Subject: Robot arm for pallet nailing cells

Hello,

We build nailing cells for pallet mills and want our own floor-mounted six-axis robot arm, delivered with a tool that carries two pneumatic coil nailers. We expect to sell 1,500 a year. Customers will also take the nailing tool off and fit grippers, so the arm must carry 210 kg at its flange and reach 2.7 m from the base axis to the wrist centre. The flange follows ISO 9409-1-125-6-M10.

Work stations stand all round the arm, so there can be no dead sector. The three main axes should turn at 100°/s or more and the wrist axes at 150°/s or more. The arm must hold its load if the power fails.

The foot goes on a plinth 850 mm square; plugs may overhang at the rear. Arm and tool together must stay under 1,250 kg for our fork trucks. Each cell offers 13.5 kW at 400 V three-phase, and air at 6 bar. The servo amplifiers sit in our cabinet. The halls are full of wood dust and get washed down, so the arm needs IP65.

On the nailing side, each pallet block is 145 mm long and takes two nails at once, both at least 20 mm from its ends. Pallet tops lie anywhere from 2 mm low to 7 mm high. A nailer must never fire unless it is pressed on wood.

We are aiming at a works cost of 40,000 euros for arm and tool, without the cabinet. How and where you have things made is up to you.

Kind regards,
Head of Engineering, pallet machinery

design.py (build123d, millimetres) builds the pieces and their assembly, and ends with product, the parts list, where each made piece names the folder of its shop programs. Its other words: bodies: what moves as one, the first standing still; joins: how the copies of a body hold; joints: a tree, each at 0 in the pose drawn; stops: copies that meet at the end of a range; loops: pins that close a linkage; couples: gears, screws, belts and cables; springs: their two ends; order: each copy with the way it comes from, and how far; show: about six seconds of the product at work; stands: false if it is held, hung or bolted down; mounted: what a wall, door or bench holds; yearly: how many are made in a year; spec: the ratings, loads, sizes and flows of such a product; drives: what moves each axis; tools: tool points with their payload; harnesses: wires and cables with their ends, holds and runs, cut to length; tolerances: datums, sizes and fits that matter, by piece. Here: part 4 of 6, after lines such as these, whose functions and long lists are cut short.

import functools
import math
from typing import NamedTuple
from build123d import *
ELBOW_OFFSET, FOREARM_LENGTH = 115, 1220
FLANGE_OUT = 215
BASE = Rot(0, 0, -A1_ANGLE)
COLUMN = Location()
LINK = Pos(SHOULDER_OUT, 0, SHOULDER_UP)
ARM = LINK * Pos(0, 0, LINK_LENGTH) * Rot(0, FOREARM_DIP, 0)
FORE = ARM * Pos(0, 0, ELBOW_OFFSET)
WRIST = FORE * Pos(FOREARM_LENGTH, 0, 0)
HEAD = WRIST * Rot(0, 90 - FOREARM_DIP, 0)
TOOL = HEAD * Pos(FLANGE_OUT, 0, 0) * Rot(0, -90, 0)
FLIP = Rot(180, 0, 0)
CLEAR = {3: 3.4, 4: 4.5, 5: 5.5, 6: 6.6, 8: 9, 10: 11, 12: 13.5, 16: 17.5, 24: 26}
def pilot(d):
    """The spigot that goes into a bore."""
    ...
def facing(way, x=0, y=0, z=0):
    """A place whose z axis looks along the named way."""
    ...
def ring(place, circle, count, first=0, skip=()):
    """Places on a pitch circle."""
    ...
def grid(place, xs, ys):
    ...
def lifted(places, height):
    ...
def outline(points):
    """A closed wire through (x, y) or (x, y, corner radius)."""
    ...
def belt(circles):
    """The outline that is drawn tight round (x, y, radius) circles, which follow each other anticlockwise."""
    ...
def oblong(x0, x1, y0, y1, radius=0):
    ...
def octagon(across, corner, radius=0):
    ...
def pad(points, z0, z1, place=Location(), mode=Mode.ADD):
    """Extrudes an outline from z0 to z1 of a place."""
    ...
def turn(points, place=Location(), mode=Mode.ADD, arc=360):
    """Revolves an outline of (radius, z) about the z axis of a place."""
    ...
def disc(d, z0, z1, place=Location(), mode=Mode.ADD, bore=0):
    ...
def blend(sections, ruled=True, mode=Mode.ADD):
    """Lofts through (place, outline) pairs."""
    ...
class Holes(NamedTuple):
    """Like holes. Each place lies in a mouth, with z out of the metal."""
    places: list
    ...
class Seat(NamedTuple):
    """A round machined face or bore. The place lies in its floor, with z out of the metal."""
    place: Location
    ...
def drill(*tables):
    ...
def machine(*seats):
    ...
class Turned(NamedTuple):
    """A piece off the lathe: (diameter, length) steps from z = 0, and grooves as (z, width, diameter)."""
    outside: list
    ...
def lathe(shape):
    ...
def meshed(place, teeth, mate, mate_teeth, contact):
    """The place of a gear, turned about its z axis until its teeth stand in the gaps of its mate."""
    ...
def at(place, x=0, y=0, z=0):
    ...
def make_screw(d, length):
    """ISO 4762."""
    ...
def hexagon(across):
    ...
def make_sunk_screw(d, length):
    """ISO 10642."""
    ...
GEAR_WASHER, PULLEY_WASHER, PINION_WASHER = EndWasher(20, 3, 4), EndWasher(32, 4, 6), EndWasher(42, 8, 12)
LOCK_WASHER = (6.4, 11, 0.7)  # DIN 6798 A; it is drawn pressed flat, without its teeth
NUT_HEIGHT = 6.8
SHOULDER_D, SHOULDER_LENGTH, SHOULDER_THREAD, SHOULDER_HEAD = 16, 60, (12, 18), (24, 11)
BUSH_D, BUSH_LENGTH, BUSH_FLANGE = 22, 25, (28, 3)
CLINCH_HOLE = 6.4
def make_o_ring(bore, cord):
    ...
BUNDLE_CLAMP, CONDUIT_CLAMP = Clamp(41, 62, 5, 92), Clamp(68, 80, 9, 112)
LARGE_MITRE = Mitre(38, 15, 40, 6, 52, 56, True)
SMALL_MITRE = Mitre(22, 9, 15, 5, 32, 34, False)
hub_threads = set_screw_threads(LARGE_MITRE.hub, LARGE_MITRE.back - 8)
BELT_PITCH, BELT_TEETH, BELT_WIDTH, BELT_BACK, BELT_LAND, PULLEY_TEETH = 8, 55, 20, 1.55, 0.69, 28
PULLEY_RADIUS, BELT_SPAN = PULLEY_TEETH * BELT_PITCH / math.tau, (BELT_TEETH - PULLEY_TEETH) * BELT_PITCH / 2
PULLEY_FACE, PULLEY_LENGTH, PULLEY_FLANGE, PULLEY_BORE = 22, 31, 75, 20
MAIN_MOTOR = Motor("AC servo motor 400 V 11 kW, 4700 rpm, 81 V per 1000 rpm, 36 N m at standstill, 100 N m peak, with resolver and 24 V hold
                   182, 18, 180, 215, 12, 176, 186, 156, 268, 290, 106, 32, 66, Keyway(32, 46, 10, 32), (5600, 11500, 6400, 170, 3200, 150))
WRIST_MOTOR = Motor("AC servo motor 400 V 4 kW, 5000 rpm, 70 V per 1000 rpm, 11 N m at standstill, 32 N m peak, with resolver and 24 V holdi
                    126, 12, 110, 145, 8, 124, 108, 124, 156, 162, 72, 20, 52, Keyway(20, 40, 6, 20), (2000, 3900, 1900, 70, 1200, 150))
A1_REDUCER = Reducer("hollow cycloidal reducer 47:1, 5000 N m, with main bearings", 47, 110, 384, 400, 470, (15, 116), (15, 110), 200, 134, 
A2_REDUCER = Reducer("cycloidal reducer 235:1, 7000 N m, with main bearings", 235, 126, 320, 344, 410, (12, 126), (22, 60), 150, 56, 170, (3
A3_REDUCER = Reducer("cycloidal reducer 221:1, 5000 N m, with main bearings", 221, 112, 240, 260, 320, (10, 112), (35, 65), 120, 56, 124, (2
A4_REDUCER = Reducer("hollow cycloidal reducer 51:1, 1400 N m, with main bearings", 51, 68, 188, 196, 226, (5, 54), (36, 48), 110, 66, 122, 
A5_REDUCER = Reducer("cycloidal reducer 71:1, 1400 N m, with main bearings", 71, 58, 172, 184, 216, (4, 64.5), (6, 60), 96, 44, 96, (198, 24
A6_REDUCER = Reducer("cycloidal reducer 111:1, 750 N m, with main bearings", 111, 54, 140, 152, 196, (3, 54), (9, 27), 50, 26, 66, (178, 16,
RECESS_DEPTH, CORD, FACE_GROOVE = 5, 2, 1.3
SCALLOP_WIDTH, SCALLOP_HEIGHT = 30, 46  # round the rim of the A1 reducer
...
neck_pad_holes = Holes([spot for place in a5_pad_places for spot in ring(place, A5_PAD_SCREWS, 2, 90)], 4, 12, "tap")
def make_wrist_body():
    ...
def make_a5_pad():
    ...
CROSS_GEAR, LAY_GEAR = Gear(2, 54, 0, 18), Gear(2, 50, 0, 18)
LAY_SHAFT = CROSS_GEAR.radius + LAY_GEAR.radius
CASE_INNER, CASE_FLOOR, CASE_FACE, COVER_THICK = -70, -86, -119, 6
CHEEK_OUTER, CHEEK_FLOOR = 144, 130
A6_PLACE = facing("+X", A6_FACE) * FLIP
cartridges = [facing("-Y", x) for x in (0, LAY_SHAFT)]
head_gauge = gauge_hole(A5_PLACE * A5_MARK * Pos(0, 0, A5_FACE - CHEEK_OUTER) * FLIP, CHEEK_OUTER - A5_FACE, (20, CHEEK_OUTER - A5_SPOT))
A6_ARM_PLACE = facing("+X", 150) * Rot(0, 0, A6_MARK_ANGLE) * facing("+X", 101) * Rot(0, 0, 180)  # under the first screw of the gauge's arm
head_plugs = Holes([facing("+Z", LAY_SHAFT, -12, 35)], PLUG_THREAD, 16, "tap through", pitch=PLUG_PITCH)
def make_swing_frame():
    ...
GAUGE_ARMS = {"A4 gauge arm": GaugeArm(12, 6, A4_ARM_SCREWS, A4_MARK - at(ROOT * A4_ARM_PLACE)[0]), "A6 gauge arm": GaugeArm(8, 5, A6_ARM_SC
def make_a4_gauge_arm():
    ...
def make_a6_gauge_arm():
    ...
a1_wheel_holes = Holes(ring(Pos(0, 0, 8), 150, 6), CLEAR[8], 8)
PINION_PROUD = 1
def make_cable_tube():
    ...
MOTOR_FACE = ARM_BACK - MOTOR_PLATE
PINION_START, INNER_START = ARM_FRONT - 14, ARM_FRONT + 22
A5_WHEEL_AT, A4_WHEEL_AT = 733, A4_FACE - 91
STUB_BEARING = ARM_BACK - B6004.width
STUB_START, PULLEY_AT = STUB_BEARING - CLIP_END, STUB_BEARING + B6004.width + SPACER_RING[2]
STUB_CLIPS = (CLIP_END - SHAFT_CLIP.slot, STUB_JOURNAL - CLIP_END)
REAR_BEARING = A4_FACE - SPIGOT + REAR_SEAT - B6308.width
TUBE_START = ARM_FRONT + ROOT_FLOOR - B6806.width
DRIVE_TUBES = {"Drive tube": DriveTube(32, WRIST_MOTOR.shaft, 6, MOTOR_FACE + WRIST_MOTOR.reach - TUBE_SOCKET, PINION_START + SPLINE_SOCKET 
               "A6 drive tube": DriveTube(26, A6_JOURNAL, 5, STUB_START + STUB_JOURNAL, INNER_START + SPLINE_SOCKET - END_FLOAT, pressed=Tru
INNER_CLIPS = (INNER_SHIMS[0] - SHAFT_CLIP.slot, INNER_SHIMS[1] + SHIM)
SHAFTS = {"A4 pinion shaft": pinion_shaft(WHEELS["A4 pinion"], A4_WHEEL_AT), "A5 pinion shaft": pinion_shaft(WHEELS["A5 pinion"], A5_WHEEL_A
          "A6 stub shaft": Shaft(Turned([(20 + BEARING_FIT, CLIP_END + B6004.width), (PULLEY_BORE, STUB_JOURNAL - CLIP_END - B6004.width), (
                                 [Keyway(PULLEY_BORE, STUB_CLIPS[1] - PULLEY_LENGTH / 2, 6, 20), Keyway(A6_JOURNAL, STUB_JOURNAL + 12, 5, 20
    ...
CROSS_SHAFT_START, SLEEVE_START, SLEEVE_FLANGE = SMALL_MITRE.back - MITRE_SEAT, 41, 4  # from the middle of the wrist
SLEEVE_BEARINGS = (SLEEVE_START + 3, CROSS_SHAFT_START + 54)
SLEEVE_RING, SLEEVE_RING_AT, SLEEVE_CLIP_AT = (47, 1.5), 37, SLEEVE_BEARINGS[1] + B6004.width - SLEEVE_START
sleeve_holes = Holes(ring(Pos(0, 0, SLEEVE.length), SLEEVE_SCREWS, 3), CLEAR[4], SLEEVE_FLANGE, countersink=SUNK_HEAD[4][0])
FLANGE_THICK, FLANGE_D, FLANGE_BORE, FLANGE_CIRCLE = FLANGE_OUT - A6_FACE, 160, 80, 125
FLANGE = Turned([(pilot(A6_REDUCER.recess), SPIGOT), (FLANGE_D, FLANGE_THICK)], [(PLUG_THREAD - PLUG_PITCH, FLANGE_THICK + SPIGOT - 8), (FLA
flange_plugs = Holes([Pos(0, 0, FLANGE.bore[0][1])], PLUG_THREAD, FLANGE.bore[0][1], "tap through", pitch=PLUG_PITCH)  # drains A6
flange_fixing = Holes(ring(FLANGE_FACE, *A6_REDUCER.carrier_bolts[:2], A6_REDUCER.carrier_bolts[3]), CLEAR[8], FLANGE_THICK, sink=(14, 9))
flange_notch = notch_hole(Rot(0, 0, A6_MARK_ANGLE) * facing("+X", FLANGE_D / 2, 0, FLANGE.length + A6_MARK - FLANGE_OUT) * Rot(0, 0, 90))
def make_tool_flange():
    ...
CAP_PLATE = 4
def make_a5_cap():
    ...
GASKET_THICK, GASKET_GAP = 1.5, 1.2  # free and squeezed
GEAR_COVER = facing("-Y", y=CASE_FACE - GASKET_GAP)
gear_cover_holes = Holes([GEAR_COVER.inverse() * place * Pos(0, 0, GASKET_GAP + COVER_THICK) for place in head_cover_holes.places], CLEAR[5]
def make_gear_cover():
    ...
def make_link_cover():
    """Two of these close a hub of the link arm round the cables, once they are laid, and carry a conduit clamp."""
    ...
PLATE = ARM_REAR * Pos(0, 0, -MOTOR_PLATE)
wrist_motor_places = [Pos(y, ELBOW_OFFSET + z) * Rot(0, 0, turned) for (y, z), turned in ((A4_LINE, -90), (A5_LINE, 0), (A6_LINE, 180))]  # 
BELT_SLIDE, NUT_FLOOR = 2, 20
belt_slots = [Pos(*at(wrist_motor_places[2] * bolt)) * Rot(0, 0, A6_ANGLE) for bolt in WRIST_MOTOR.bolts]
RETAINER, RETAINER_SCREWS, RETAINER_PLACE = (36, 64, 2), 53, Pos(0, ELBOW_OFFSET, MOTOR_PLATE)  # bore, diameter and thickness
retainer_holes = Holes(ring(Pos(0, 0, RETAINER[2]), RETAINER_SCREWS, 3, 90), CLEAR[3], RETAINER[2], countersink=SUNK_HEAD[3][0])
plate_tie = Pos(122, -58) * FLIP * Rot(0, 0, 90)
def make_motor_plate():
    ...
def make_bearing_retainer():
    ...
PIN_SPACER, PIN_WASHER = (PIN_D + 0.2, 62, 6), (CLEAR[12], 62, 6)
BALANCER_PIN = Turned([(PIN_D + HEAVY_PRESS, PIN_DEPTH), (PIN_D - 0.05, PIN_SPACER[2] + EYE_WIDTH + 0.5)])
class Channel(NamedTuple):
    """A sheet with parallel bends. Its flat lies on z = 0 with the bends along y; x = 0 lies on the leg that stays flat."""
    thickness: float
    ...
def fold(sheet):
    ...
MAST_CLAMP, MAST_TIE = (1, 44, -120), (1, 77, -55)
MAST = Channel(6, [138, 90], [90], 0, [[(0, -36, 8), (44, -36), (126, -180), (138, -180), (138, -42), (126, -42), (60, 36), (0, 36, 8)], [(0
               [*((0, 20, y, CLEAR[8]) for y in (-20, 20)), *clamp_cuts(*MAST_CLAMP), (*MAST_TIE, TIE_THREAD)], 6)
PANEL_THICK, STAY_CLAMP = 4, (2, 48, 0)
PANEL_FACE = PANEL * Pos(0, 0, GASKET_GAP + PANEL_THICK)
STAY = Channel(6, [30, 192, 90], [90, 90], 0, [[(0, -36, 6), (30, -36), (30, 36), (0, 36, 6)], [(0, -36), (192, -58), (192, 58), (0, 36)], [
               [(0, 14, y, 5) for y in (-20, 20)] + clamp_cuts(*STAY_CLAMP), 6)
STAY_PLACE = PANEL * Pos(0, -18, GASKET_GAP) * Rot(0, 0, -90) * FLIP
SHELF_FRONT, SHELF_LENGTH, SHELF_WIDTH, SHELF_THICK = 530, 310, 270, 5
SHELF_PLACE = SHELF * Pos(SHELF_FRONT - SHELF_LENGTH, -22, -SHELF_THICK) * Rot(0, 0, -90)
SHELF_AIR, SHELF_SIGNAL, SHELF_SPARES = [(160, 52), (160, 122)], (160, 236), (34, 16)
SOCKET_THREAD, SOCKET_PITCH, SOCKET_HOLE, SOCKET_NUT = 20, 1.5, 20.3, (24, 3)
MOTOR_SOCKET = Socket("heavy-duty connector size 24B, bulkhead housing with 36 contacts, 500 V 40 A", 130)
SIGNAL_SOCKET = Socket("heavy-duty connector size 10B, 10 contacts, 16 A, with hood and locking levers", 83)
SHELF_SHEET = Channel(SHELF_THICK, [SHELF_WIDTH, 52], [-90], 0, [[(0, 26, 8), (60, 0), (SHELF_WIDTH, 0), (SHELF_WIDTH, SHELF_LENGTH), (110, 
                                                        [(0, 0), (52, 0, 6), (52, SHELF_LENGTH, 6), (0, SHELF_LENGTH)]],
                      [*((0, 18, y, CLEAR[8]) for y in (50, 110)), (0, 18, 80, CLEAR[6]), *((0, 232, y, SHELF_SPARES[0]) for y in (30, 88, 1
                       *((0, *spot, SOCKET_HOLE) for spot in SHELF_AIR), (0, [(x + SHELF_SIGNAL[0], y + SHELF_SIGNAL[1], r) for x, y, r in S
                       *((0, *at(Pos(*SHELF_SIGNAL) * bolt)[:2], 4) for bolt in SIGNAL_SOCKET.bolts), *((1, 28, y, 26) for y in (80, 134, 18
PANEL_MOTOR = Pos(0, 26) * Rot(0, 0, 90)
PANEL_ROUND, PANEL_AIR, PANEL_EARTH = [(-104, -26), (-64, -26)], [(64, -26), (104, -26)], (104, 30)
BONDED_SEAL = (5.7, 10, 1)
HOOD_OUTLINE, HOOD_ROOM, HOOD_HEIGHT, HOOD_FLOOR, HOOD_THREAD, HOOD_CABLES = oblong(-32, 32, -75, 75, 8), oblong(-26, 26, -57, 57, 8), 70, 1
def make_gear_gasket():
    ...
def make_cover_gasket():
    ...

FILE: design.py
@functools.cache
def make_air_coupling():
    """A bulkhead push-in coupling."""
    with BuildPart() as coupling:
        turn([(3.5, -26), (8, -26), (8, -10), (SOCKET_THREAD / 2, -10), (SOCKET_THREAD / 2, 0), (11, 0), (11, 34), (13, 36), (13, 54), (9, 58), (9, 76), (3.5, 76)])
        pad(hexagon(27), 0, 8)
        disc(7, 0, 8, mode=Mode.SUBTRACT)
    return coupling.part


# ---------------------------------------------------------------- resolver box (x toward its glands)
STAND_NUTS = [(x, y) for x in (12, 106) for y in (-22, 22)]
STAND = Channel(3, [18, 30, 118, 30, 18], [90, -90, -90, 90], 2, [(-54, 66)] * 5,
                [*((leg, x, y, CLEAR[6]) for leg, x in ((0, 6), (4, 12)) for y in (-24, 24)), *((2, *spot, CLINCH_HOLE) for spot in STAND_NUTS),
                 *((leg, 15, y, CLEAR[8]) for leg in (1, 3) for y in (-30, 42))], 3)
STAND_HEIGHT = 42
STAND_PLACE = RDC_PLACE * Pos(0, -59, STAND_HEIGHT - 3) * Rot(0, 0, 90)
BOX_PLACE = RDC_PLACE * Pos(-6, 0, STAND_HEIGHT)
BOX_WIDE = 70
BOX_OUTLINE, BOX_HEIGHT, BOX_FLOOR, LID_THICK = oblong(-BOX_WIDE, BOX_WIDE, -96, 96, 8), 42, 8, 3
BOX_ROOM = oblong(-59, 58, -84, 84, 8)
SOCKET_MOUTH = 32
BOARD_OUTLINE, BOARD_THICK, BOARD_PLACE, SPACER = oblong(-32, SOCKET_MOUTH, -81, 81, 6), 1.6, Pos(-24, 0, 16), 8
BOARD_PITCH, BOARD_SOCKETS, GLAND_HEIGHT, GLAND_THREAD = 22, 7, 20, 12
socket_lines = [BOARD_PITCH * (k - BOARD_SOCKETS // 2) for k in range(BOARD_SOCKETS)]
board_holes = Holes(grid(Pos(0, 0, BOARD_THICK), (-26, 12), (-75, 0, 75)), 3.2, BOARD_THICK)
spacer_holes = Holes([BOARD_PLACE * Pos(*at(place)[:2], -SPACER) for place in board_holes.places], 3, 5, "tap")
box_fixing = Holes([BOX_PLACE.inverse() * STAND_PLACE * STAND.spot(2, *spot) * Pos(0, 0, BOX_FLOOR) for spot in STAND_NUTS], CLEAR[5], BOX_FLOOR)
lid_holes = Holes(grid(Pos(0, 0, BOX_HEIGHT), (-62, 0, 62), (-90, 90)) + grid(Pos(0, 0, BOX_HEIGHT), (-64.5, 64.5), (-33, 33)), 4, 12, "tap")  # close enough to keep the lid flat on its gasket
gland_holes = Holes([facing("+X", BOX_WIDE, y, GLAND_HEIGHT) for y in socket_lines], GLAND_THREAD, BOX_WIDE - BOX_ROOM[1][0], "tap through", pitch=1.5)
LID_SHEET = Channel(LID_THICK, [0], [], 0, [BOX_OUTLINE], [(0, *at(place)[:2], CLEAR[4]) for place in lid_holes.places], 0)
LID_GASKET_SHEET = Channel(GASKET_THICK, [0], [], 0, [BOX_OUTLINE], [*LID_SHEET.cuts, (0, BOX_ROOM)], 0)


def make_box_stand():
    return fold(STAND)


def make_resolver_box():
    with BuildPart() as box:
        pad(BOX_OUTLINE, 0, BOX_HEIGHT)
        pad(BOX_ROOM, BOX_FLOOR, BOX_HEIGHT, mode=Mode.SUBTRACT)
        drill(spacer_holes, box_fixing, lid_holes, gland_holes)
    return box.part


def make_box_lid():
    return fold(LID_SHEET)


def make_lid_gasket():
    return fold(LID_GASKET_SHEET)


def make_resolver_board():
    with BuildPart() as board:
        pad(BOARD_OUTLINE, 0, BOARD_THICK)
        drill(board_holes)
    return board.part


SPACER_STUD, SPACER_TAP = 4, 5.5


@functools.cache
def make_spacer():
    with BuildPart() as spacer:
        pad(hexagon(5.5), 0, SPACER)
        disc(3, -SPACER_STUD, 0)
        disc(3, SPACER - SPACER_TAP, SPACER, mode=Mode.SUBTRACT)
    return spacer.part


SIGNAL_CABLE = 5.4


@functools.cache
def make_gland():
    with BuildPart() as gland:
        turn([(0, -8), (GLAND_THREAD / 2, -8), (GLAND_THREAD / 2, 5.5), (8.4, 5.5), (8.4, 16), (7.9, 17), (6, 22), (0, 22)])
        pad(hexagon(15), 0, 3.5)
        disc(SIGNAL_CABLE, -8, 22, mode=Mode.SUBTRACT)
    return gland.part


# ---------------------------------------------------------------- nailing tool (z up, origin on the flange's face)
ADAPTER, ADAPTER_THICK, ADAPTER_SPIGOT, DECK_THICK = 164, 50, 6, 10
POST_D, POST_NECK, POST_SQUARE = 32, 25, 62
FRAME_Z, DECK_Z = -206, -ADAPTER_THICK - DECK_THICK
# the frame hangs on four shoulder screws that slide in bushes, and springs hold it down: it gives way to recoil and to a pallet that is too high
# a nailing move presses it in by NAIL_PRESS, and by 7 more on the highest pallet; a buffer on each post, stretched over its screw, ends the stroke
TOOL_STROKE, NAIL_PRESS, STROKE_BUFFER, BUSH_FLOOR = 20, 7, (SHOULDER_D - 0.5, 24, 5), DECK_Z + BUSH_LENGTH - BUSH_FLANGE[1]
SPRING_WIRE, SPRING_D, SPRING_COILS, SPRING_FREE, SPRING_LENGTH = 3, 32, 8, 100, 70
POST_TOP = DECK_Z - TOOL_STROKE - STROKE_BUFFER[2]
POST_LENGTH = POST_TOP - FRAME_Z
# the contact trip: a fail-safe sensor sees the head of a guide screw from 4 to 15 of the stroke, so only while the noses are pressed on wood
SENSOR_TRIP, SENSOR_THREAD, SENSOR_PITCH, SENSOR_LENGTH, SENSOR_DEPTH, SENSOR_NUT = 4, 12, 1, 50, 6, (17, 4)
SENSOR_PLACE = facing("+Y", -POST_SQUARE, ADAPTER / 2, BUSH_FLOOR + BUSH_FLANGE[1] + SHOULDER_HEAD[1] + SENSOR_TRIP)
sensor_thread = Holes([SENSOR_PLACE], SENSOR_THREAD, SENSOR_DEPTH + 1, "tap through", pitch=SENSOR_PITCH)

NAILER_TILT, MAGAZINE_TILT, MAGAZINE_ROLL = 6, 8, 10
posts = grid(Location(), (-POST_SQUARE, POST_SQUARE), (-POST_SQUARE, POST_SQUARE))
tool_bolts = ring(Location(), FLANGE_CIRCLE, 6, 30)
adapter_holes = [Holes(tool_bolts, CLEAR[10], ADAPTER_THICK), Holes(ring(Location(), FLANGE_CIRCLE, 1, 180), 10.05, 12, "ream"), Holes(posts, BUSH_D, ADAPTER_THICK, "ream", (30, -BUSH_FLOOR))]
adapter_seats = [Seat(Pos(0, 0, -ADAPTER_THICK - 0.5), 44, ADAPTER_THICK + ADAPTER_SPIGOT + 2)]
ADAPTER_OUTLINE = octagon(ADAPTER, 8, 4)


def make_tool_adapter():
    with BuildPart() as adapter:
        pad(ADAPTER_OUTLINE, -ADAPTER_THICK, 0)
        disc(pilot(FLANGE_BORE), 0, ADAPTER_SPIGOT)
        machine(*adapter_seats)
        drill(*adapter_holes, adapter_threads, adapter_relief, sensor_thread)
    return adapter.part


def make_contact_sensor():
    with BuildPart() as sensor:
        disc(SENSOR_THREAD, -SENSOR_DEPTH, SENSOR_LENGTH - SENSOR_DEPTH - 10)
        disc(SENSOR_THREAD - 1.5, 0, SENSOR_LENGTH - SENSOR_DEPTH)
    return sensor.part


valve_places = [Pos(-40, -128), Pos(166, 36) * Rot(0, 0, 90)]
DECK_OUTLINE = [(-82, -146, 10), (2, -146, 10), (2, -82, 10), (82, -82, 10), (82, -4, 10), (184, -4, 10), (184, 76, 10), (90, 76), (82, 82), (-82, 82, 10)]
HOSE_SLOPE, HOSE_BRACKET_THICK = 40, 8
HOSE_BRACKET_PLACE = facing("+Y", 0, ADAPTER / 2, -18)  # its y looks down
TOOL_HOLDER = HOSE_BRACKET_PLACE * Pos(68, 32, HOSE_BRACKET_THICK) * Rot(0, 0, 90 - HOSE_SLOPE)
adapter_threads = Holes(grid(HOSE_BRACKET_PLACE, (-38, -16), (0,)), 8, 14, "tap")
adapter_relief = Holes([TOOL_HOLDER * Pos(-HOLDER_SCREWS / 2, 0, -HOSE_BRACKET_THICK)], CLEAR[8], 4)  # for the tip of the holder's screw
HOSE_BRACKET = Channel(HOSE_BRACKET_THICK, [0], [], 0, [[(-50, -15, 6), (50, -15, 6), (115, 64, 6), (93, 82, 6), (37, 15, 10), (-50, 15, 6)]],
                       [*((0, *at(HOSE_BRACKET_PLACE.inverse() * place)[:2], d) for places, d in ((adapter_threads.places, CLEAR[8]), (ring(TOOL_HOLDER, HOLDER_SCREWS, 2), 8)) for place in places)], 0)
deck_holes = Holes(lifted(tool_bolts, DECK_THICK), CLEAR[10], DECK_THICK)
deck_ways = Holes(lifted(posts, DECK_THICK), BUSH_D + 0.5, DECK_THICK)
valve_threads = Holes(lifted([place * Pos(x, 0) for place in valve_places for x in (-26, 26)], DECK_THICK), 6, DECK_THICK, "tap through")


def make_hose_bracket():
    return fold(HOSE_BRACKET)


def make_tool_deck():
    with BuildPart() as deck:
        pad(DECK_OUTLINE, 0, DECK_THICK)
        drill(deck_holes, deck_ways, valve_threads)
    return deck.part


POST_RECESS = SHOULDER_LENGTH - (BUSH_FLOOR + BUSH_FLANGE[1] - POST_TOP)
POST = Turned([(POST_D, DECK_Z - SPRING_LENGTH - FRAME_Z), (POST_NECK, POST_TOP - DECK_Z + SPRING_LENGTH)])
post_threads = [Holes([FLIP], 10, 22, "tap"), Holes([Pos(0, 0, POST_LENGTH)], SHOULDER_THREAD[0], POST_RECESS + SHOULDER_THREAD[1] + 4, "tap", (SHOULDER_D, POST_RECESS))]


@functools.cache
def make_tool_post():
    with BuildPart() as post:
        lathe(POST)
        drill(*post_threads)
    return post.part


@functools.cache
def make_tool_spring():
    """Its coils are drawn as a tube."""
    with BuildPart() as spring:
        disc(SPRING_D, 0, SPRING_LENGTH, bore=SPRING_D - 2 * SPRING_WIRE)
    return spring.part


# the gabled frame: x of its flat lies along the tool's y
FRAME_HALF, FRAME_WIDE, FRAME_EYE, GABLE = 196, 150, 70, 62
FRAME_PLACE = Pos(0, -FRAME_HALF, FRAME_Z - 6) * Rot(0, 0, 90)
BRACKET_PLACE = Pos(-8, -166, -384) * Rot(0, MAGAZINE_ROLL, 0) * Pos(-72, 0)
NAILER = Pos(0, -62, -430) * Rot(NAILER_TILT, 0, 0)  # its driver's axis
NAILER_LENGTH, CAP_BOSS, CAP_TOP = 134, 48, 190
# a block between each nailer's cap and the frame takes the recoil in line with the driver
BLOCK_PLACE, BLOCK_D, BLOCK_SCREWS, BLOCK_FLOOR = NAILER * Pos(0, 0, CAP_TOP), 76, 44, 16
BLOCK_HEIGHT = (FRAME_Z - 6 - at(BLOCK_PLACE)[2]) / math.cos(math.radians(NAILER_TILT))
BLOCK_TOP = Pos(0, 0, BLOCK_HEIGHT) * Rot(-NAILER_TILT, 0, 0)
block_holes = Holes(ring(Pos(0, 0, BLOCK_HEIGHT + 1), BLOCK_SCREWS, 2), CLEAR[8], BLOCK_HEIGHT + 1, sink=(15, BLOCK_HEIGHT + 1 - BLOCK_FLOOR))
block_threads = Holes(ring(BLOCK_TOP, BLOCK_SCREWS, 2, 90), 8, 18, "tap")
CLAMP_LINE, HANDLE_UP, COLLAR_D, CLAMP_THICK, CLAMP_GAP, CLAMP_EAR = (72, -52), 59, 70, 15, 2, 16  # on the bracket's floor
CLAMP_HALF, CLAMP_BOLTS = 58, 50
FLOOR_BOLTS = [(CLAMP_LINE[0] + way * CLAMP_BOLTS, y) for y in (CLAMP_LINE[1], 8) for way in (-1, 1)]


def cradle(left, right):
    """The bracket round a nailer's handle, by the lengths of its sides. Its floor carries the handle's clamp and the magazine."""
    return Channel(6, [34, left, 144, right, 34], [-90 - MAGAZINE_ROLL, 90, 90, MAGAZINE_ROLL - 90], 2,
                   [[(0, -32, 6), (34, -32), (34, 86), (0, 86, 6)], [(0, -32), (left, -72), (left, 28), (40, 86), (0, 86)], (-72, 28), [(0, -72), (right, -32), (right, 86), (110, 86), (0, 28)],
                    [(0, -32), (34, -32, 6), (34, 86, 6), (0, 86)]],
                   [(1, belt([(40, 12, 22), (88, -20, 20)])), (3, belt([(42, -24, 20), (94, 8, 22)])), *((3, 136, y, 14) for y in (-16, 22, 60)),
                    *((2, *spot, CLEAR[8]) for spot in FLOOR_BOLTS), *((leg, x, y, CLEAR[8]) for leg, x in ((0, 14), (4, 20)) for y in (-16, 68))], 6)


BRACKET = cradle(*((FRAME_Z - 6 - at(BRACKET_PLACE * cradle(0, 0).spot(leg, 0, 0))[2]) / math.cos(math.radians(MAGAZINE_ROLL)) for leg in (0, 4)))
sides = [Location(), Rot(0, 0, 180)]
bracket_bolts = [side * BRACKET_PLACE * BRACKET.spot(leg, x, y, top=False) for side in sides for leg, x in ((0, 14), (4, 20)) for y in (-16, 68)]
block_bolts = [side * BLOCK_PLACE * place * Pos(0, 0, 6) for side in sides for place in block_threads.places]
gable = lambda edge, peak: [(edge, -FRAME_WIDE), (edge + (12 if peak > edge else -12), -FRAME_WIDE), (peak, 0, 60), (edge + (12 if peak > edge else -12), FRAME_WIDE), (edge, FRAME_WIDE)]
FRAME = Channel(6, [GABLE, 2 * FRAME_HALF, GABLE], [90, 90], 1, [gable(GABLE, 0)[::-1], (-FRAME_WIDE, FRAME_WIDE), gable(0, GABLE)],
                [*((1, *at(FRAME_PLACE.inverse() * place)[:2], d) for places, d in ((posts, CLEAR[10]), (bracket_bolts + block_bolts, CLEAR[8])) for place in places), (1, FRAME_HALF, 0, FRAME_EYE),
                 *((leg, x, y, 10) for leg, x in ((0, GABLE - 14), (2, 14)) for y in (-112, 112))], 6)


def make_tool_frame():
    return fold(FRAME)


@functools.cache
def make_nailer_bracket():
    return fold(BRACKET)


@functools.cache
def make_nailer_block():
    with BuildPart() as block:
        disc(BLOCK_D, 0, BLOCK_HEIGHT + 6)
        disc(2 * BLOCK_D, 0, 20, BLOCK_TOP, Mode.SUBTRACT)
        drill(block_holes, block_threads)
    return block.part


# the two halves of the clamp round a handle; their origin lies on its axis, and their y looks away from the bracket's floor
HANDLE_CLAMP = BRACKET_PLACE * Pos(CLAMP_LINE[0], CLAMP_LINE[1] + CLAMP_THICK / 2, HANDLE_UP) * Rot(90, 0, 0)
SADDLE_SPAN, YOKE_SPAN = (BRACKET.thickness - HANDLE_UP, -CLAMP_GAP / 2), (CLAMP_GAP / 2, CLAMP_GAP / 2 + CLAMP_EAR)


def clamp_face(span):
    with BuildSketch() as half:
        if span is YOKE_SPAN:
            Circle(COLLAR_D / 2 + 10)
            split(bisect_by=Plane.ZX.offset(span[0]))
        add(Face(outline(oblong(-CLAMP_HALF, CLAMP_HALF, *span))))
        Circle(COLLAR_D / 2, mode=Mode.SUBTRACT)
    return half.sketch.face()


def clamp_holes(span):
    return Holes([facing("+Y", way * CLAMP_BOLTS, span[1], CLAMP_THICK / 2) for way in (-1, 1)], CLEAR[8], span[1] - span[0])


def clamp_half(span):
    face = clamp_face(span)
    with BuildPart() as half:
        extrude(face, CLAMP_THICK, dir=(0, 0, 1))
        drill(clamp_holes(span))
    return half.part


@functools.cache
def make_handle_saddle():
    return clamp_half(SADDLE_SPAN)


@functools.cache
def make_handle_yoke():
    return clamp_half(YOKE_SPAN)


HANDLE = Pos(*at(BRACKET_PLACE, CLAMP_LINE[0], 66, HANDLE_UP)) * Rot(90, 0, 0)
MAGAZINE = Pos(-16, -204, -404) * Rot(-MAGAZINE_TILT, MAGAZINE_ROLL, 0)
AIR_INLET = HANDLE * Pos(0, 16, 166) * Rot(-60, 0, 0)
magazine_holes = Holes([BRACKET_PLACE * BRACKET.spot(2, *spot) * Pos(0, 0, -BRACKET.thickness) for spot in FLOOR_BOLTS], 8, 16, "tap")
crown_threads = Holes(ring(BLOCK_PLACE, BLOCK_SCREWS, 2), 8, 16, "tap")
PILOT_PORTS = [NAILER * Rot(0, 0, 165) * facing("+X", 62, 0, z) for z in (104, 122)]  # to and from its firing valve
cap_threads = Holes(ring(NAILER * Pos(0, 0, NAILER_LENGTH), 96, 4, 45), 6, 14, "tap")
nose_threads = Holes(ring(NAILER * FLIP, 56, 4, 45), 6, 12, "tap")
inlet_threads = Holes(ring(HANDLE * Pos(0, 0, 128), 46, 2), 5, 12, "tap")
feeder_threads = Holes([NAILER * facing("+X", 11, -27, z) for z in (-26, -50)], 6, 14, "tap")


@functools.cache
def make_nailer_body():
    with BuildPart() as body:
        turn([(0, 0), (43, 0, 5), (46, 70, 60), (57, 104, 30), (58, NAILER_LENGTH), (0, NAILER_LENGTH)], NAILER)
        blend([(HANDLE * Pos(0, 0, z), oblong(-wide, wide, -high, high, wide - 2)) for z, wide, high in ((-20, 30, 34), (50, 24, 30), (110, 29, 33))])
        disc(COLLAR_D, 108, 128, HANDLE)
        for port in PILOT_PORTS:
            disc(14, -12, 0, port)
            disc(4, -30, 0, port, Mode.SUBTRACT)
        turn([(0, 18), (36, 18), (40, NAILER_LENGTH), (0, NAILER_LENGTH)], NAILER, Mode.SUBTRACT)
        pad(oblong(-70, 70, -70, 70), NAILER_LENGTH, 180, NAILER, Mode.SUBTRACT)
        drill(cap_threads, nose_threads, inlet_threads)
    return body.part


@functools.cache
def make_nailer_cap():
    with BuildPart() as cap:
        turn([(0, NAILER_LENGTH), (56, NAILER_LENGTH), (55, 146), (50, 150), (48, CAP_TOP, 10), (0, CAP_TOP)], NAILER)
        for rib in cap_threads.places:
            disc(16, 0, 56, rib)
        drill(Holes(lifted(cap_threads.places, 56), CLEAR[6], 56, sink=(11, 56 - CAP_BOSS)), crown_threads)
    return cap.part


@functools.cache
def make_nailer_inlet():
    with BuildPart() as inlet:
        turn([(0, 128), (30, 128), (29, 146, 8), (13, 152), (13, 178, 4), (0, 178)], HANDLE)
        disc(18, -14, 18, AIR_INLET)
        disc(8, -6, 18, AIR_INLET, Mode.SUBTRACT)
        drill(Holes(lifted(inlet_threads.places, 30), CLEAR[5], 30, sink=(9.5, 20)))
    return inlet.part


@functools.cache
def make_nailer_nose():
    with BuildPart() as nose:
        turn([(0, -126), (9, -126), (10, -96), (15, -92), (17, -24), (20, -10), (38, -10), (38, 0), (0, 0)], NAILER)
        pad([(-42, -62), (-10, -98), (-10, -8), (-42, -12)], -11, 11, NAILER * Rot(90, 90, 0))
        pad([(8, -104), (32, -56), (36, -8), (8, -8)], -8, 8, NAILER * Rot(90, 0, 0))
        drill(Holes(lifted(nose_threads.places, 10), CLEAR[6], 10), feeder_threads)
    return nose.part


@functools.cache
def make_nailer_magazine():
    with BuildPart() as magazine:
        turn([(0, -122), (8, -122), (9, -84), (22, -72), (104, -70), (104, -66), (12, -66), (12, -6), (133, -6), (135, -36), (140, -36), (138, 0, 5), (0, 0)], MAGAZINE)
        pad(oblong(8, 136, -66, 22, 10), -36, 0, BRACKET_PLACE)
        turn([(0, -118), (13, -118, 3), (13, -132, 5), (0, -132)], MAGAZINE)
        disc(7, 0, 26, MAGAZINE * facing("-X", z=-100))
        disc(112, -130, 140, NAILER, Mode.SUBTRACT)
        pad([(-96, -60), (-20, -60), (-20, -18), (-46, -18), (-50, 14), (-96, 14)], 11, 17, NAILER * Rot(90, 90, 0))
        disc(142, -66, -38, MAGAZINE, Mode.SUBTRACT, bore=30)
        drill(magazine_holes, Holes(lifted(feeder_threads.places, 6), CLEAR[6], 6))
    return magazine.part


@functools.cache
def make_nail_coil():
    """The nails and their wires are drawn as one ring."""
    with BuildPart() as coil:
        disc(140, -66, -40, MAGAZINE, bore=24)
    return coil.part


VALVE_PORTS = [facing("+Y", 0, 21, -22), facing("-Z", 0, 0, -68)]  # supply and outlet
VALVE_COIL = facing("-Y", 0, -52, -42)


@functools.cache
def make_valve():
    """A 3/2 solenoid valve that fires a nailer; it hangs under z = 0."""
    with BuildPart() as valve:
        pad(oblong(-36, 36, -15, 15, 3), -8, 0)
        pad(oblong(-18, 18, -15, 15, 3), -62, -8)
        pad(oblong(-16, 16, -52, -15, 4), -58, -26)
        for port in VALVE_PORTS:
            disc(16, -8, 0, port, bore=7)
        drill(Holes([Pos(x, 0) for x in (-26, 26)], CLEAR[6], 8))
    return valve.part


# ---------------------------------------------------------------- cable and hose holders
HOSE_D, CONDUIT_D, BRANCH_D, HOLDER_FOOT, CLAMP_PLATE, CLAMP_HEIGHT = 42, CONDUIT_CLAMP.bore, 30, 8, 6, 22


def holder_eye(bore):
    return facing("+Y", z=bore / 2 + 13)


@functools.cache
def make_holder(bore, screws=HOLDER_SCREWS):
    """A hinged conduit holder; the hose lies along y."""
    with BuildPart() as holder:
        pad(oblong(-screws / 2 - 9, screws / 2 + 9, -14, 14, 4), 0, HOLDER_FOOT)
        disc(bore + 12, -14, 14, holder_eye(bore))
        pad(oblong(-16, 16, -12, 12), 6, 16)
        disc(bore, -20, 20, holder_eye(bore), Mode.SUBTRACT)
        drill(Holes(ring(Pos(0, 0, HOLDER_FOOT), screws, 2), CLEAR[8], HOLDER_FOOT))
    return holder.part


@functools.cache
def make_clamp(kind):
    """It has a rubber insert."""
    body = kind.spigot / 2 + 3
    with BuildPart() as clamp:
        pad(belt([(-kind.screws / 2, 0, 9), (0, 0, body + 4), (kind.screws / 2, 0, 9), (0, 0, body + 4)]), 0, CLAMP_PLATE)
        disc(kind.spigot, -kind.depth, 0)
        turn([(0, 0), (body, 0), (body, CLAMP_HEIGHT, 3), (0, CLAMP_HEIGHT)])
        disc(kind.bore, -kind.depth, CLAMP_HEIGHT, mode=Mode.SUBTRACT)
        drill(Holes(ring(Pos(0, 0, CLAMP_PLATE), kind.screws, 2), CLEAR[6], CLAMP_PLATE))
    return clamp.part


# ---------------------------------------------------------------- where the pieces lie
def placed(frame, *tables):
    return [frame * place for holes in tables for place in holes.places]


def forward(line, x):
    return line * Pos(0, 0, x)


def keyed(place, *keyways):
    return [place * way.floor for way in keyways]


a1, a2, a3, a4, a5, a6 = BASE * A1_PLACE, A2_PLACE, ARM * A3_PLACE, FORE * A4_PLACE, WRIST * A5_PLACE, HEAD * A6_PLACE
a1_case, a3_carrier, a5_carrier = A1_PLACE, LINK * LINK_HEAD * Pos(0, 0, A3_FACE) * FLIP, HEAD * A5_PLACE
main_motors = [A1_MOTOR, A2_MOTOR, ARM * A3_MOTOR]
wrist_motors = [ARM * PLATE * place for place in wrist_motor_places]

# A1: motor pinion on the wheel of the reducer's hollow input
a1_wheel = forward(a1, 124)
a1_rotor = meshed(A1_MOTOR, A1_PINION.teeth, a1_wheel, A1_WHEEL.teeth, at(Rot(0, 0, A1_MOTOR_ANGLE), A1_WHEEL.radius, 0, 380))
pinion_washer = forward(a1_rotor, MAIN_MOTOR.reach + PINION_PROUD)
a1_pinion = pinion_washer * FLIP
a2_input, a3_input = a2 * Rot(0, 0, 180), a3 * Rot(0, 0, -90)
main_rotors = [a1_rotor, *main_motors[1:]]


def drive_line(spot, pinion, wheel, wheel_line):
    """The line of a wrist motor, turned into mesh; its z is the forearm's x."""
    share = wheel.teeth / (wheel.teeth + pinion.teeth)
    return meshed(FORE * facing("+X", 0, *spot), pinion.teeth, wheel_line, wheel.teeth, at(FORE, 0, spot[0] * share, spot[1] * share))


# A4: pinion on the wheel of the reducer's hollow input
a4_wheel_line = forward(a4 * FLIP, -A4_FACE)
a4_line = drive_line(A4_LINE, A4_PINION, A4_WHEEL, a4_wheel_line)
# A5: pinion, tube through A4, mitre gears
a5_mitre = WRIST * facing("+Y")
tube_mitre = inner_mitre = WRIST * facing("-X")
tube_line = forward(tube_mitre * FLIP, -FOREARM_LENGTH)
a5_line = drive_line(A5_LINE, A5_PINION, A5_WHEEL, tube_line)
# A6: toothed belt, shaft through the tube, mitre gears, spur gears round A5, mitre gears
a6_mitre = HEAD * facing("+X", LAY_SHAFT)
lay_line = meshed(HEAD * cartridges[1], SMALL_MITRE.teeth, a6_mitre, SMALL_MITRE.teeth, at(HEAD, LAY_SHAFT + SMALL_MITRE.radius, -SMALL_MITRE.radius))
cross_line = meshed(HEAD * cartridges[0], CROSS_GEAR.teeth, lay_line, LAY_GEAR.teeth, at(HEAD, CROSS_GEAR.radius))
inner_line = forward(inner_mitre * FLIP, -FOREARM_LENGTH)
BELT_LEAN = 90 - A6_ANGLE
belt_line = inner_line * Rot(0, 0, -BELT_LEAN)
a6_line = belt_line * Pos(BELT_SPAN, 0) * Rot(0, 0, BELT_LEAN + 180 / PULLEY_TEETH)

motor_lines, cross_lines = [a4_line, a5_line, a6_line], [cross_line, lay_line]
wrist_rotors = [forward(line, MOTOR_FACE) for line in motor_lines]
drive_tubes = [forward(line, DRIVE_TUBES["Drive tube"].start) for line in (a4_line, a5_line)]
pinion_shafts = [forward(line, PINION_START) for line in (a4_line, a5_line)]
pinions = [forward(a4_line, A4_WHEEL_AT), forward(a5_line, A5_WHEEL_AT)]
cross_shafts = [forward(line, CROSS_SHAFT_START) for line in cross_lines]
sleeves = [forward(HEAD * place, SLEEVE_START) for place in cartridges]
stub_shaft, stub_bearing, inner_shaft, a5_tube = forward(inner_line, STUB_START), forward(inner_line, STUB_BEARING), forward(inner_line, INNER_START), forward(tube_line, TUBE_START)
pulleys = [forward(a6_line, PULLEY_AT + PULLEY_FACE) * FLIP, forward(inner_line, PULLEY_AT)]
root_bearings = [*(forward(line, ARM_FRONT + z) for line in (a4_line, a5_line) for z in PINION_BEARINGS), forward(inner_line, ARM_FRONT + CENTRE_BEARING)]
sleeve_bearings = [forward(line, z) for line in cross_lines for z in SLEEVE_BEARINGS]
rear_bearing = forward(tube_line, REAR_BEARING)
front_bearing, side_bearing = forward(tube_mitre, FRONT_BEARING), WRIST * facing("-Y", y=NECK_SIDE + 24)
root_seals = [FORE * ROOT * place * Pos(0, 0, 1) for place in root_mouths]
bevel_shims = lifted([tube_mitre, a5_mitre], LARGE_MITRE.back)
mitre_shims = lifted([cross_line, lay_line, a6_mitre], SMALL_MITRE.back)
square_nuts = lifted([ARM * PLATE * place for place in belt_slots], NUT_FLOOR)
bore_clips = [*(FORE * ROOT * place for place in root_clips), *lifted(sleeves, SLEEVE_CLIP_AT)]
retainer = ARM * PLATE * RETAINER_PLACE
shaft_clips = [*(forward(inner_shaft, z) for z in INNER_CLIPS), *(forward(stub_shaft, z) for z in STUB_CLIPS)]
gear_washers = [*(forward(line, SMALL_MITRE.front) * FLIP for line in (inner_mitre, cross_line, lay_line, a6_mitre)), *lifted(pinions, A4_PINION.width)]
pulley_washer = pulleys[0] * FLIP
set_screws = [*placed(tube_mitre, hub_threads), *placed(a5_mitre, hub_threads), *(place for tube in drive_tubes for place in placed(tube, *DRIVE_TUBES["Drive tube"].threads))]
main_keys = [place for rotor in main_rotors for place in keyed(rotor, MAIN_MOTOR.key)]
long_keys = [*(place for rotor in wrist_rotors for place in keyed(rotor, WRIST_MOTOR.key)), *keyed(stub_shaft, SHAFTS["A6 stub shaft"].keyways[0]), *keyed(a5, A5_INPUT_KEY)]
tube_keys = keyed(stub_shaft, SHAFTS["A6 stub shaft"].keyways[1])
short_keys = [*keyed(a4, A4_WHEEL_KEY), *keyed(a5_tube, *SHAFTS["A5 tube"].keyways), *(place for shaft in cross_shafts for place in keyed(shaft, SHAFTS["Cross shaft"].keyways[1]))]
mitre_keys = [*keyed(inner_shaft, *SHAFTS["A6 inner shaft"].keyways), *(place for shaft in cross_shafts for place in keyed(shaft, SHAFTS["Cross shaft"].keyways[0])), *keyed(a6, A6_INPUT_KEY),
              *(place for axis, shaft in zip(("A4", "A5"), pinion_shafts) for place in keyed(shaft, *SHAFTS[f"{axis} pinion shaft"].keyways))]

FACE_RING_AT = (SPIGOT + RECESS_DEPTH + FACE_GROOVE) / 2
GASKET_AT = (GASKET_GAP - GASKET_THICK) / 2  # a gasket is drawn into both faces that squeeze it
flange = HEAD * facing("+X", FLANGE_OUT - FLANGE.length)
cap = HEAD * facing("+Y", y=A5_FACE - SPIGOT)
balancer_pins = lifted([column_pin_place, LINK * link_pin_place], -PIN_DEPTH)
pin_washers = lifted(balancer_pins, BALANCER_PIN.length)
link_covers = [LINK * place * Pos(0, 0, GASKET_GAP) * Rot(0, 0, angle) for place in link_cover_places for angle in (0, 180)]
oil_plugs = [*placed(COLUMN, column_plugs), *placed(LINK, link_plugs), *placed(ARM, arm_plugs), *lifted(placed(FORE * ROOT, root_plugs), -3), *placed(WRIST, neck_plugs), *placed(HEAD, head_plugs),
             *lifted(placed(BASE, base_plugs), -3), *placed(flange, flange_plugs)]
stoppers = [*(LINK * place for place in link_stoppers), *(ARM * place for place in arm_stoppers)]
gauge_arms = [FORE * ROOT * A4_ARM_PLACE, HEAD * A6_ARM_PLACE]
arm_gauges = [place * arm.gauge.places[0] for place, arm in zip(gauge_arms, GAUGE_ARMS.values())]
gauges = [*placed(BASE, base_gauge), *placed(COLUMN, column_gauge), *placed(LINK, link_gauge), arm_gauges[0], *lifted(placed(HEAD, head_gauge), -head_gauge.sink[1]), arm_gauges[1]]
notches = [*placed(COLUMN, column_notch), *placed(LINK, link_notch), *placed(ARM, arm_notch), *placed(WRIST, neck_notch), *placed(a5, a5_notch), *placed(flange, flange_notch)]
a5_pads = [WRIST * place for place in a5_pad_places]
buffers = placed(LINK, a2_buffer_holes, a3_buffer_holes)
panel, shelf, box = BASE * PANEL_FACE, ARM * SHELF_PLACE, BOX_PLACE
motor_socket, signal_socket = panel * PANEL_MOTOR, shelf * SHELF_SHEET.spot(0, *SHELF_SIGNAL)
round_sockets = [panel * Pos(*spot) for spot in PANEL_ROUND]
socket_hood, base_floor = forward(motor_socket, -PANEL_THICK - GASKET_GAP) * FLIP, BASE * facing("-Z", z=FOOT_RELIEF)
hood_gland = forward(socket_hood, HOOD_HEIGHT)
air_couplings = [*(panel * Pos(*spot) for spot in PANEL_AIR), *(shelf * SHELF_SHEET.spot(0, *spot) for spot in SHELF_AIR)]

socket_nuts = [forward(place, -wall) * FLIP for place, wall in zip(round_sockets + air_couplings, [PANEL_THICK] * 4 + [SHELF_THICK] * 2)]
earth_nuts = [panel * Pos(*PANEL_EARTH, k * NUT_HEIGHT) for k in range(2)]  # the floor's earth lead goes between them
clinch_nuts = [STAND_PLACE * STAND.spot(2, *spot, top=False) for spot in STAND_NUTS]
bonded_seals = [*grid(panel, (-20, 20), (-32,)), *placed(box, box_fixing)]
bundle_clamps = [BASE * STAY_PLACE * STAY.spot(*STAY_CLAMP, top=False) * Rot(0, 0, 90), MAST_PLACE * MAST.spot(*MAST_CLAMP, top=False) * Rot(0, 0, 90)]
conduit_clamps = [COLUMN_EXIT, *lifted(link_covers[::2], COVER_THICK)]
hose_holders = [*(ARM * place for place in HOSE_PADS), TOOL * TOOL_HOLDER]
conduit_holder, bundle_holder = ARM * CONDUIT_PAD, ARM * BELLY_PAD
tie_mounts = [*column_ties, *(LINK * place for place in link_ties), *(ARM * place for place in arm_ties), ARM * PLATE * plate_tie, MAST_PLACE * MAST.spot(*MAST_TIE, top=False)]
earth_seats = [*placed(COLUMN, column_bond), *placed(LINK, link_bond), *lifted(placed(ARM, arm_bond), SHELF_THICK)]
contact_sensor = TOOL * SENSOR_PLACE
deck = TOOL * Pos(0, 0, DECK_Z)
tool_posts = [TOOL * place for place in posts]
nailers = [TOOL * side for side in sides]
valves = [deck * place for place in valve_places]


class Screws(NamedTuple):
    """Like socket screws; each place lies under a head, or on top of a sunk one."""
    name: str
    d: int
    length: int
    places: list
    locked: bool = True  # bought with a coat of thread lock, which also seals
    sunk: bool = False

    @property
    def part(self):
        return make_sunk_screw(self.d, self.length) if self.sunk else make_screw(self.d, self.length)

    @property
    def sold_as(self):
        return f"{'ISO10642' if self.sunk else 'ISO4762'} M{self.d}x{self.length}" + " thread lock" * self.locked


def case_screws(name, place, unit, length, seat):
    return Screws(name, unit.case_bolts[2], length, [place * spot for spot in unit.case_places(seat, down=True)])


def carrier_screws(name, place, unit, length, wall):
    return Screws(name, unit.carrier_bolts[2], length, lifted(placed(place, unit.carrier_holes), wall))


def motor_screws(name, places, motor, length):
    return Screws(name, motor.screw, length, [place * bolt * Pos(0, 0, -motor.plate) * FLIP for place in places for bolt in motor.bolts])


a1_carrier_screws = carrier_screws("A1 carrier screw", a1, A1_REDUCER, 55, BASE_TOP - BASE_DECK)
a1_case_screws = case_screws("A1 case screw", a1_case, A1_REDUCER, 70, A1_REDUCER.rim[0] + SCALLOP_HEIGHT)
a1_wheel_screws = Screws("A1 wheel screw", 8, 20, placed(a1_wheel, a1_wheel_holes))
a2_carrier_screws = carrier_screws("A2 carrier screw", a2, A2_REDUCER, 50, A2_WALL)
a2_case_screws = case_screws("A2 case screw", a2, A2_REDUCER, 60, A2_REDUCER.rim[0])
a3_carrier_screws = carrier_screws("A3 carrier screw", a3_carrier, A3_REDUCER, 45, A3_WALL)
a3_case_screws = case_screws("A3 case screw", a3, A3_REDUCER, 50, A3_REDUCER.rim[0])
a4_carrier_screws = carrier_screws("A4 carrier screw", a4, A4_REDUCER, 25, NECK_PLATE)
a4_case_screws = Screws("A4 case screw", 8, 30, [FORE * place for place in a4_short_places])
wrist_screws = Screws("Wrist screw", 8, 200, [FORE * place for place in a4_long_places])
a5_carrier_screws = carrier_screws("A5 carrier screw", a5_carrier, A5_REDUCER, 35, CHEEK_FLOOR - A5_FACE + CAP_PLATE)
a5_case_screws = Screws("A5 case screw", 8, 30, [a5 * place for place in A5_REDUCER.case_places(A5_REDUCER.rim[1] + neck_a5_holes.depth)])
a6_case_screws = case_screws("A6 case screw", a6, A6_REDUCER, 30, A6_REDUCER.rim[0])
flange_screws = Screws("Flange screw", 8, 20, lifted(placed(flange, flange_fixing), -flange_fixing.sink[1]))
main_motor_screws = motor_screws("Main motor screw", main_motors, MAIN_MOTOR, 35)
wrist_motor_screws = motor_screws("Wrist motor screw", wrist_motors[:2], WRIST_MOTOR, 25)
belt_screws = motor_screws("Belt motor screw", wrist_motors[2:], WRIST_MOTOR, 40)
track_screws = Screws("Track screw", 12, 35, lifted(placed(BASE, track_holes), TRACK_COVER))
pin_screws = Screws("Balancer screw", 12, 150, lifted(pin_washers, PIN_WASHER[2]))
pad_screws = Screws("Pad screw", 4, 16, lifted(placed(WRIST, neck_pad_holes), A5_PAD_THICK), sunk=True)
floor_screws = Screws("Floor screw", 4, 12, lifted(placed(BASE, floor_holes), FLOOR_THICK), sunk=True)
gear_screws = Screws("Gear screw", GEAR_WASHER.screw, 12, lifted(gear_washers, GEAR_WASHER.thick), sunk=True)
pulley_screws = Screws("Pulley screw", PULLEY_WASHER.screw, 20, [forward(pulley_washer, PULLEY_WASHER.thick)], sunk=True)
pinion_screws = Screws("Pinion screw", PINION_WASHER.screw, 30, [forward(pinion_washer, PINION_WASHER.thick)], sunk=True)
retainer_screws = Screws("Retainer screw", 3, 8, placed(retainer, retainer_holes), sunk=True)
a4_arm_screws = Screws("A4 gauge screw", 6, 20, placed(gauge_arms[0], GAUGE_ARMS["A4 gauge arm"].fixing))
a6_arm_screws = Screws("A6 gauge screw", 5, 16, placed(gauge_arms[1], GAUGE_ARMS["A6 gauge arm"].fixing))
plate_screws = Screws("Motor plate screw", 8, 45, lifted(placed(ARM, plate_holes), MOTOR_PLATE))
gear_cover_screws = Screws("Gear cover screw", 5, 16, placed(HEAD * GEAR_COVER, gear_cover_holes))
sleeve_screws = Screws("Sleeve screw", 4, 10, [place for sleeve in sleeves for place in placed(sleeve, sleeve_holes)], sunk=True)
link_cover_screws = Screws("Link cover screw", 6, 16, lifted(placed(LINK, link_cover_holes), GASKET_GAP + COVER_THICK))
panel_screws = Screws("Panel screw", 6, 16, lifted(placed(BASE, panel_holes), GASKET_GAP + PANEL_THICK), locked=False)
stay_screws = Screws("Stay screw", 5, 12, lifted(bonded_seals[:2], BONDED_SEAL[2]))
earth_screws = Screws("Earth screw", 8, 20, [panel * Pos(*PANEL_EARTH, -PANEL_THICK) * FLIP], locked=False)
bonding_screws = Screws("Bonding screw", 6, 16, lifted(earth_seats[:4], LOCK_WASHER[2]), locked=False)
arm_bonding_screws = Screws("Arm bonding screw", 6, 20, lifted(earth_seats[4:], LOCK_WASHER[2]), locked=False)
socket_screws = Screws("Socket screw", 4, 8, lifted([signal_socket * bolt for bolt in SIGNAL_SOCKET.bolts], 4))
hood_screws = Screws("Hood screw", 4, 20, lifted([motor_socket * bolt for bolt in MOTOR_SOCKET.bolts], 4))
mast_screws = Screws("Mast screw", 8, 16, lifted(mast_holes.places, MAST.thickness))
clamp_screws = Screws("Clamp screw", 6, 12, [spot for places, kind in ((bundle_clamps, BUNDLE_CLAMP), (conduit_clamps, CONDUIT_CLAMP)) for place in places for spot in ring(forward(place, CLAMP_PLATE), kind.screws, 2)])
holder_screws = Screws("Holder screw", 8, 20, lifted(placed(ARM, hose_pad_holes), HOLDER_FOOT))
shelf_screws = Screws("Interface plate screw", 8, 20, lifted(placed(ARM, shelf_holes), SHELF_SHEET.thickness))
stand_screws = Screws("Stand screw", 6, 16, lifted(rdc_holes.places, STAND.thickness))
box_screws = Screws("Box screw", 5, 16, lifted(bonded_seals[2:], BONDED_SEAL[2]))
board_screws = Screws("Board screw", 3, 6, placed(box * BOARD_PLACE, board_holes))
lid_screws = Screws("Lid screw", 4, 12, lifted(placed(box, lid_holes), GASKET_GAP + LID_THICK))
tool_screws = Screws("Tool screw", 10, 75, [deck * place * FLIP for place in tool_bolts])
frame_screws = Screws("Frame screw", 10, 25, [TOOL * place * Pos(0, 0, FRAME_Z - FRAME.thickness) * FLIP for place in posts])
bracket_screws = Screws("Bracket screw", 8, 25, [TOOL * place for place in bracket_bolts], locked=False)
bracket_nuts = [forward(place, -BRACKET.thickness - FRAME.thickness) * FLIP for place in bracket_screws.places]
nailer_screws = Screws("Nailer screw", 8, 20, lifted([place for nailer in nailers for place in placed(nailer, magazine_holes)[2:]], BRACKET.thickness))
yoke_screws = Screws("Yoke screw", 8, 90, [place for nailer in nailers for place in placed(nailer * HANDLE_CLAMP, clamp_holes(YOKE_SPAN))])
crown_screws = Screws("Nailer crown screw", 8, 30, [place for nailer in nailers for place in lifted(placed(nailer, crown_threads), BLOCK_FLOOR)])
block_screws = Screws("Block screw", 8, 20, [TOOL * place for place in block_bolts])
valve_screws = Screws("Valve screw", 6, 16, [valve * Pos(x, 0, -8) * FLIP for valve in valves for x in (-26, 26)])
hose_bracket_screws = Screws("Hose bracket screw", 8, 20, lifted(placed(TOOL, adapter_threads), HOSE_BRACKET_THICK))
tool_holder_screws = Screws("Tool holder screw", 8, 16, ring(forward(hose_holders[2], HOLDER_FOOT), HOLDER_SCREWS, 2))
nailer_cap_screws = Screws("Nailer cap screw", 6, 60, [place for nailer in nailers for place in lifted(placed(nailer, cap_threads), CAP_BOSS)])
nose_screws = Screws("Nailer nose screw", 6, 20, [place for nailer in nailers for place in lifted(placed(nailer, nose_threads), 10)])
inlet_screws = Screws("Nailer inlet screw", 5, 20, [place for nailer in nailers for place in lifted(placed(nailer, inlet_threads), 10)])
feeder_screws = Screws("Nailer feeder screw", 6, 16, [place for nailer in nailers for place in lifted(placed(nailer, feeder_threads), 6)])


if __name__ == "__main__":
    assembly = Compound(children=[
        BASE * make_base(),  # Base-1
        COLUMN * make_column(),  # Rotating column-1
        LINK * make_link_arm(),  # Link arm-1
        ARM * make_forearm(),  # Forearm-1
        FORE * ROOT * make_wrist_root(),  # Wrist root-1
        WRIST * make_wrist_body(),  # Wrist body-1
        HEAD * make_swing_frame(),  # Swing frame-1
        flange * make_tool_flange(),  # Tool flange-1
        ARM * PLATE * make_motor_plate(),  # Motor plate-1
        retainer * make_bearing_retainer(),  # Bearing retainer-1
        HEAD * GEAR_COVER * make_gear_cover(),  # Gear cover-1
        forward(HEAD * GEAR_COVER, GASKET_AT - GASKET_GAP) * make_gear_gasket(),  # Gear gasket-1
        cap * make_a5_cap(),  # A5 cap-1
        *[place * make_link_cover() for place in link_covers],  # Link cover
        *[forward(LINK * place, GASKET_AT) * make_cover_gasket() for place in link_cover_places],  # Cover gasket
        base_floor * make_base_floor(),  # Base floor-1
        BASE * Pos(0, 0, BASE_DECK) * make_cable_tube(),  # Cable tube-1
        BASE * TRACK * make_trailing_stop(),  # Trailing stop-1
        BASE * TRACK_TOP * make_track_cover(),  # Track cover-1
        *[BASE * place * make_stop_block() for place in stop_pockets],  # Stop block
        *[place * make_a5_pad() for place in a5_pads],  # Stop pad
        gauge_arms[0] * make_a4_gauge_arm(),  # A4 gauge arm-1
        gauge_arms[1] * make_a6_gauge_arm(),  # A6 gauge arm-1
        a1_case * make_reducer_case(A1_REDUCER),  # A1 reducer case-1
        a1 * make_reducer_carrier(A1_REDUCER),  # A1 reducer carrier-1
        *[a1 * place * make_reducer_disc(A1_REDUCER) for place in reducer_discs(A1_REDUCER)],  # A1 cycloid disc
        *[a1 * place * make_reducer_crank(A1_REDUCER) for place in reducer_cranks(A1_REDUCER)],  # A1 crankshaft
        forward(a1, A1_REDUCER.layers[0] + 1) * make_reducer_bearing(A1_REDUCER, rear=False),  # A1 front main bearing-1
        forward(a1, A1_REDUCER.layers[2]) * make_reducer_bearing(A1_REDUCER, rear=True),  # A1 rear main bearing-1
        forward(a1_case, A1_REDUCER.case[0]) * make_reducer_seal(A1_REDUCER),  # A1 output seal-1
        a1 * make_reducer_input(A1_REDUCER),  # A1 input gear-1
        forward(a1_case, A1_REDUCER.o_ring[1]) * make_o_ring(A1_REDUCER.o_ring[0], CORD),  # A1 O-ring-1
        forward(a1, FACE_RING_AT) * make_o_ring(*A1_REDUCER.face_ring),  # A1 face O-ring-1
        a2 * make_reducer_case(A2_REDUCER),  # A2 reducer case-1
        a2 * make_reducer_carrier(A2_REDUCER),  # A2 reducer carrier-1
        *[a2 * place * make_reducer_disc(A2_REDUCER) for place in reducer_discs(A2_REDUCER)],  # A2 cycloid disc
        *[a2 * place * make_reducer_crank(A2_REDUCER) for place in reducer_cranks(A2_REDUCER)],  # A2 crankshaft
        forward(a2, A2_REDUCER.layers[0] + 1) * make_reducer_bearing(A2_REDUCER, rear=False),  # A2 front main bearing-1
        forward(a2, A2_REDUCER.layers[2]) * make_reducer_bearing(A2_REDUCER, rear=True),  # A2 rear main bearing-1
        forward(a2, A2_REDUCER.case[0]) * make_reducer_seal(A2_REDUCER),  # A2 output seal-1
        a2_input * make_reducer_input(A2_REDUCER),  # A2 input gear-1
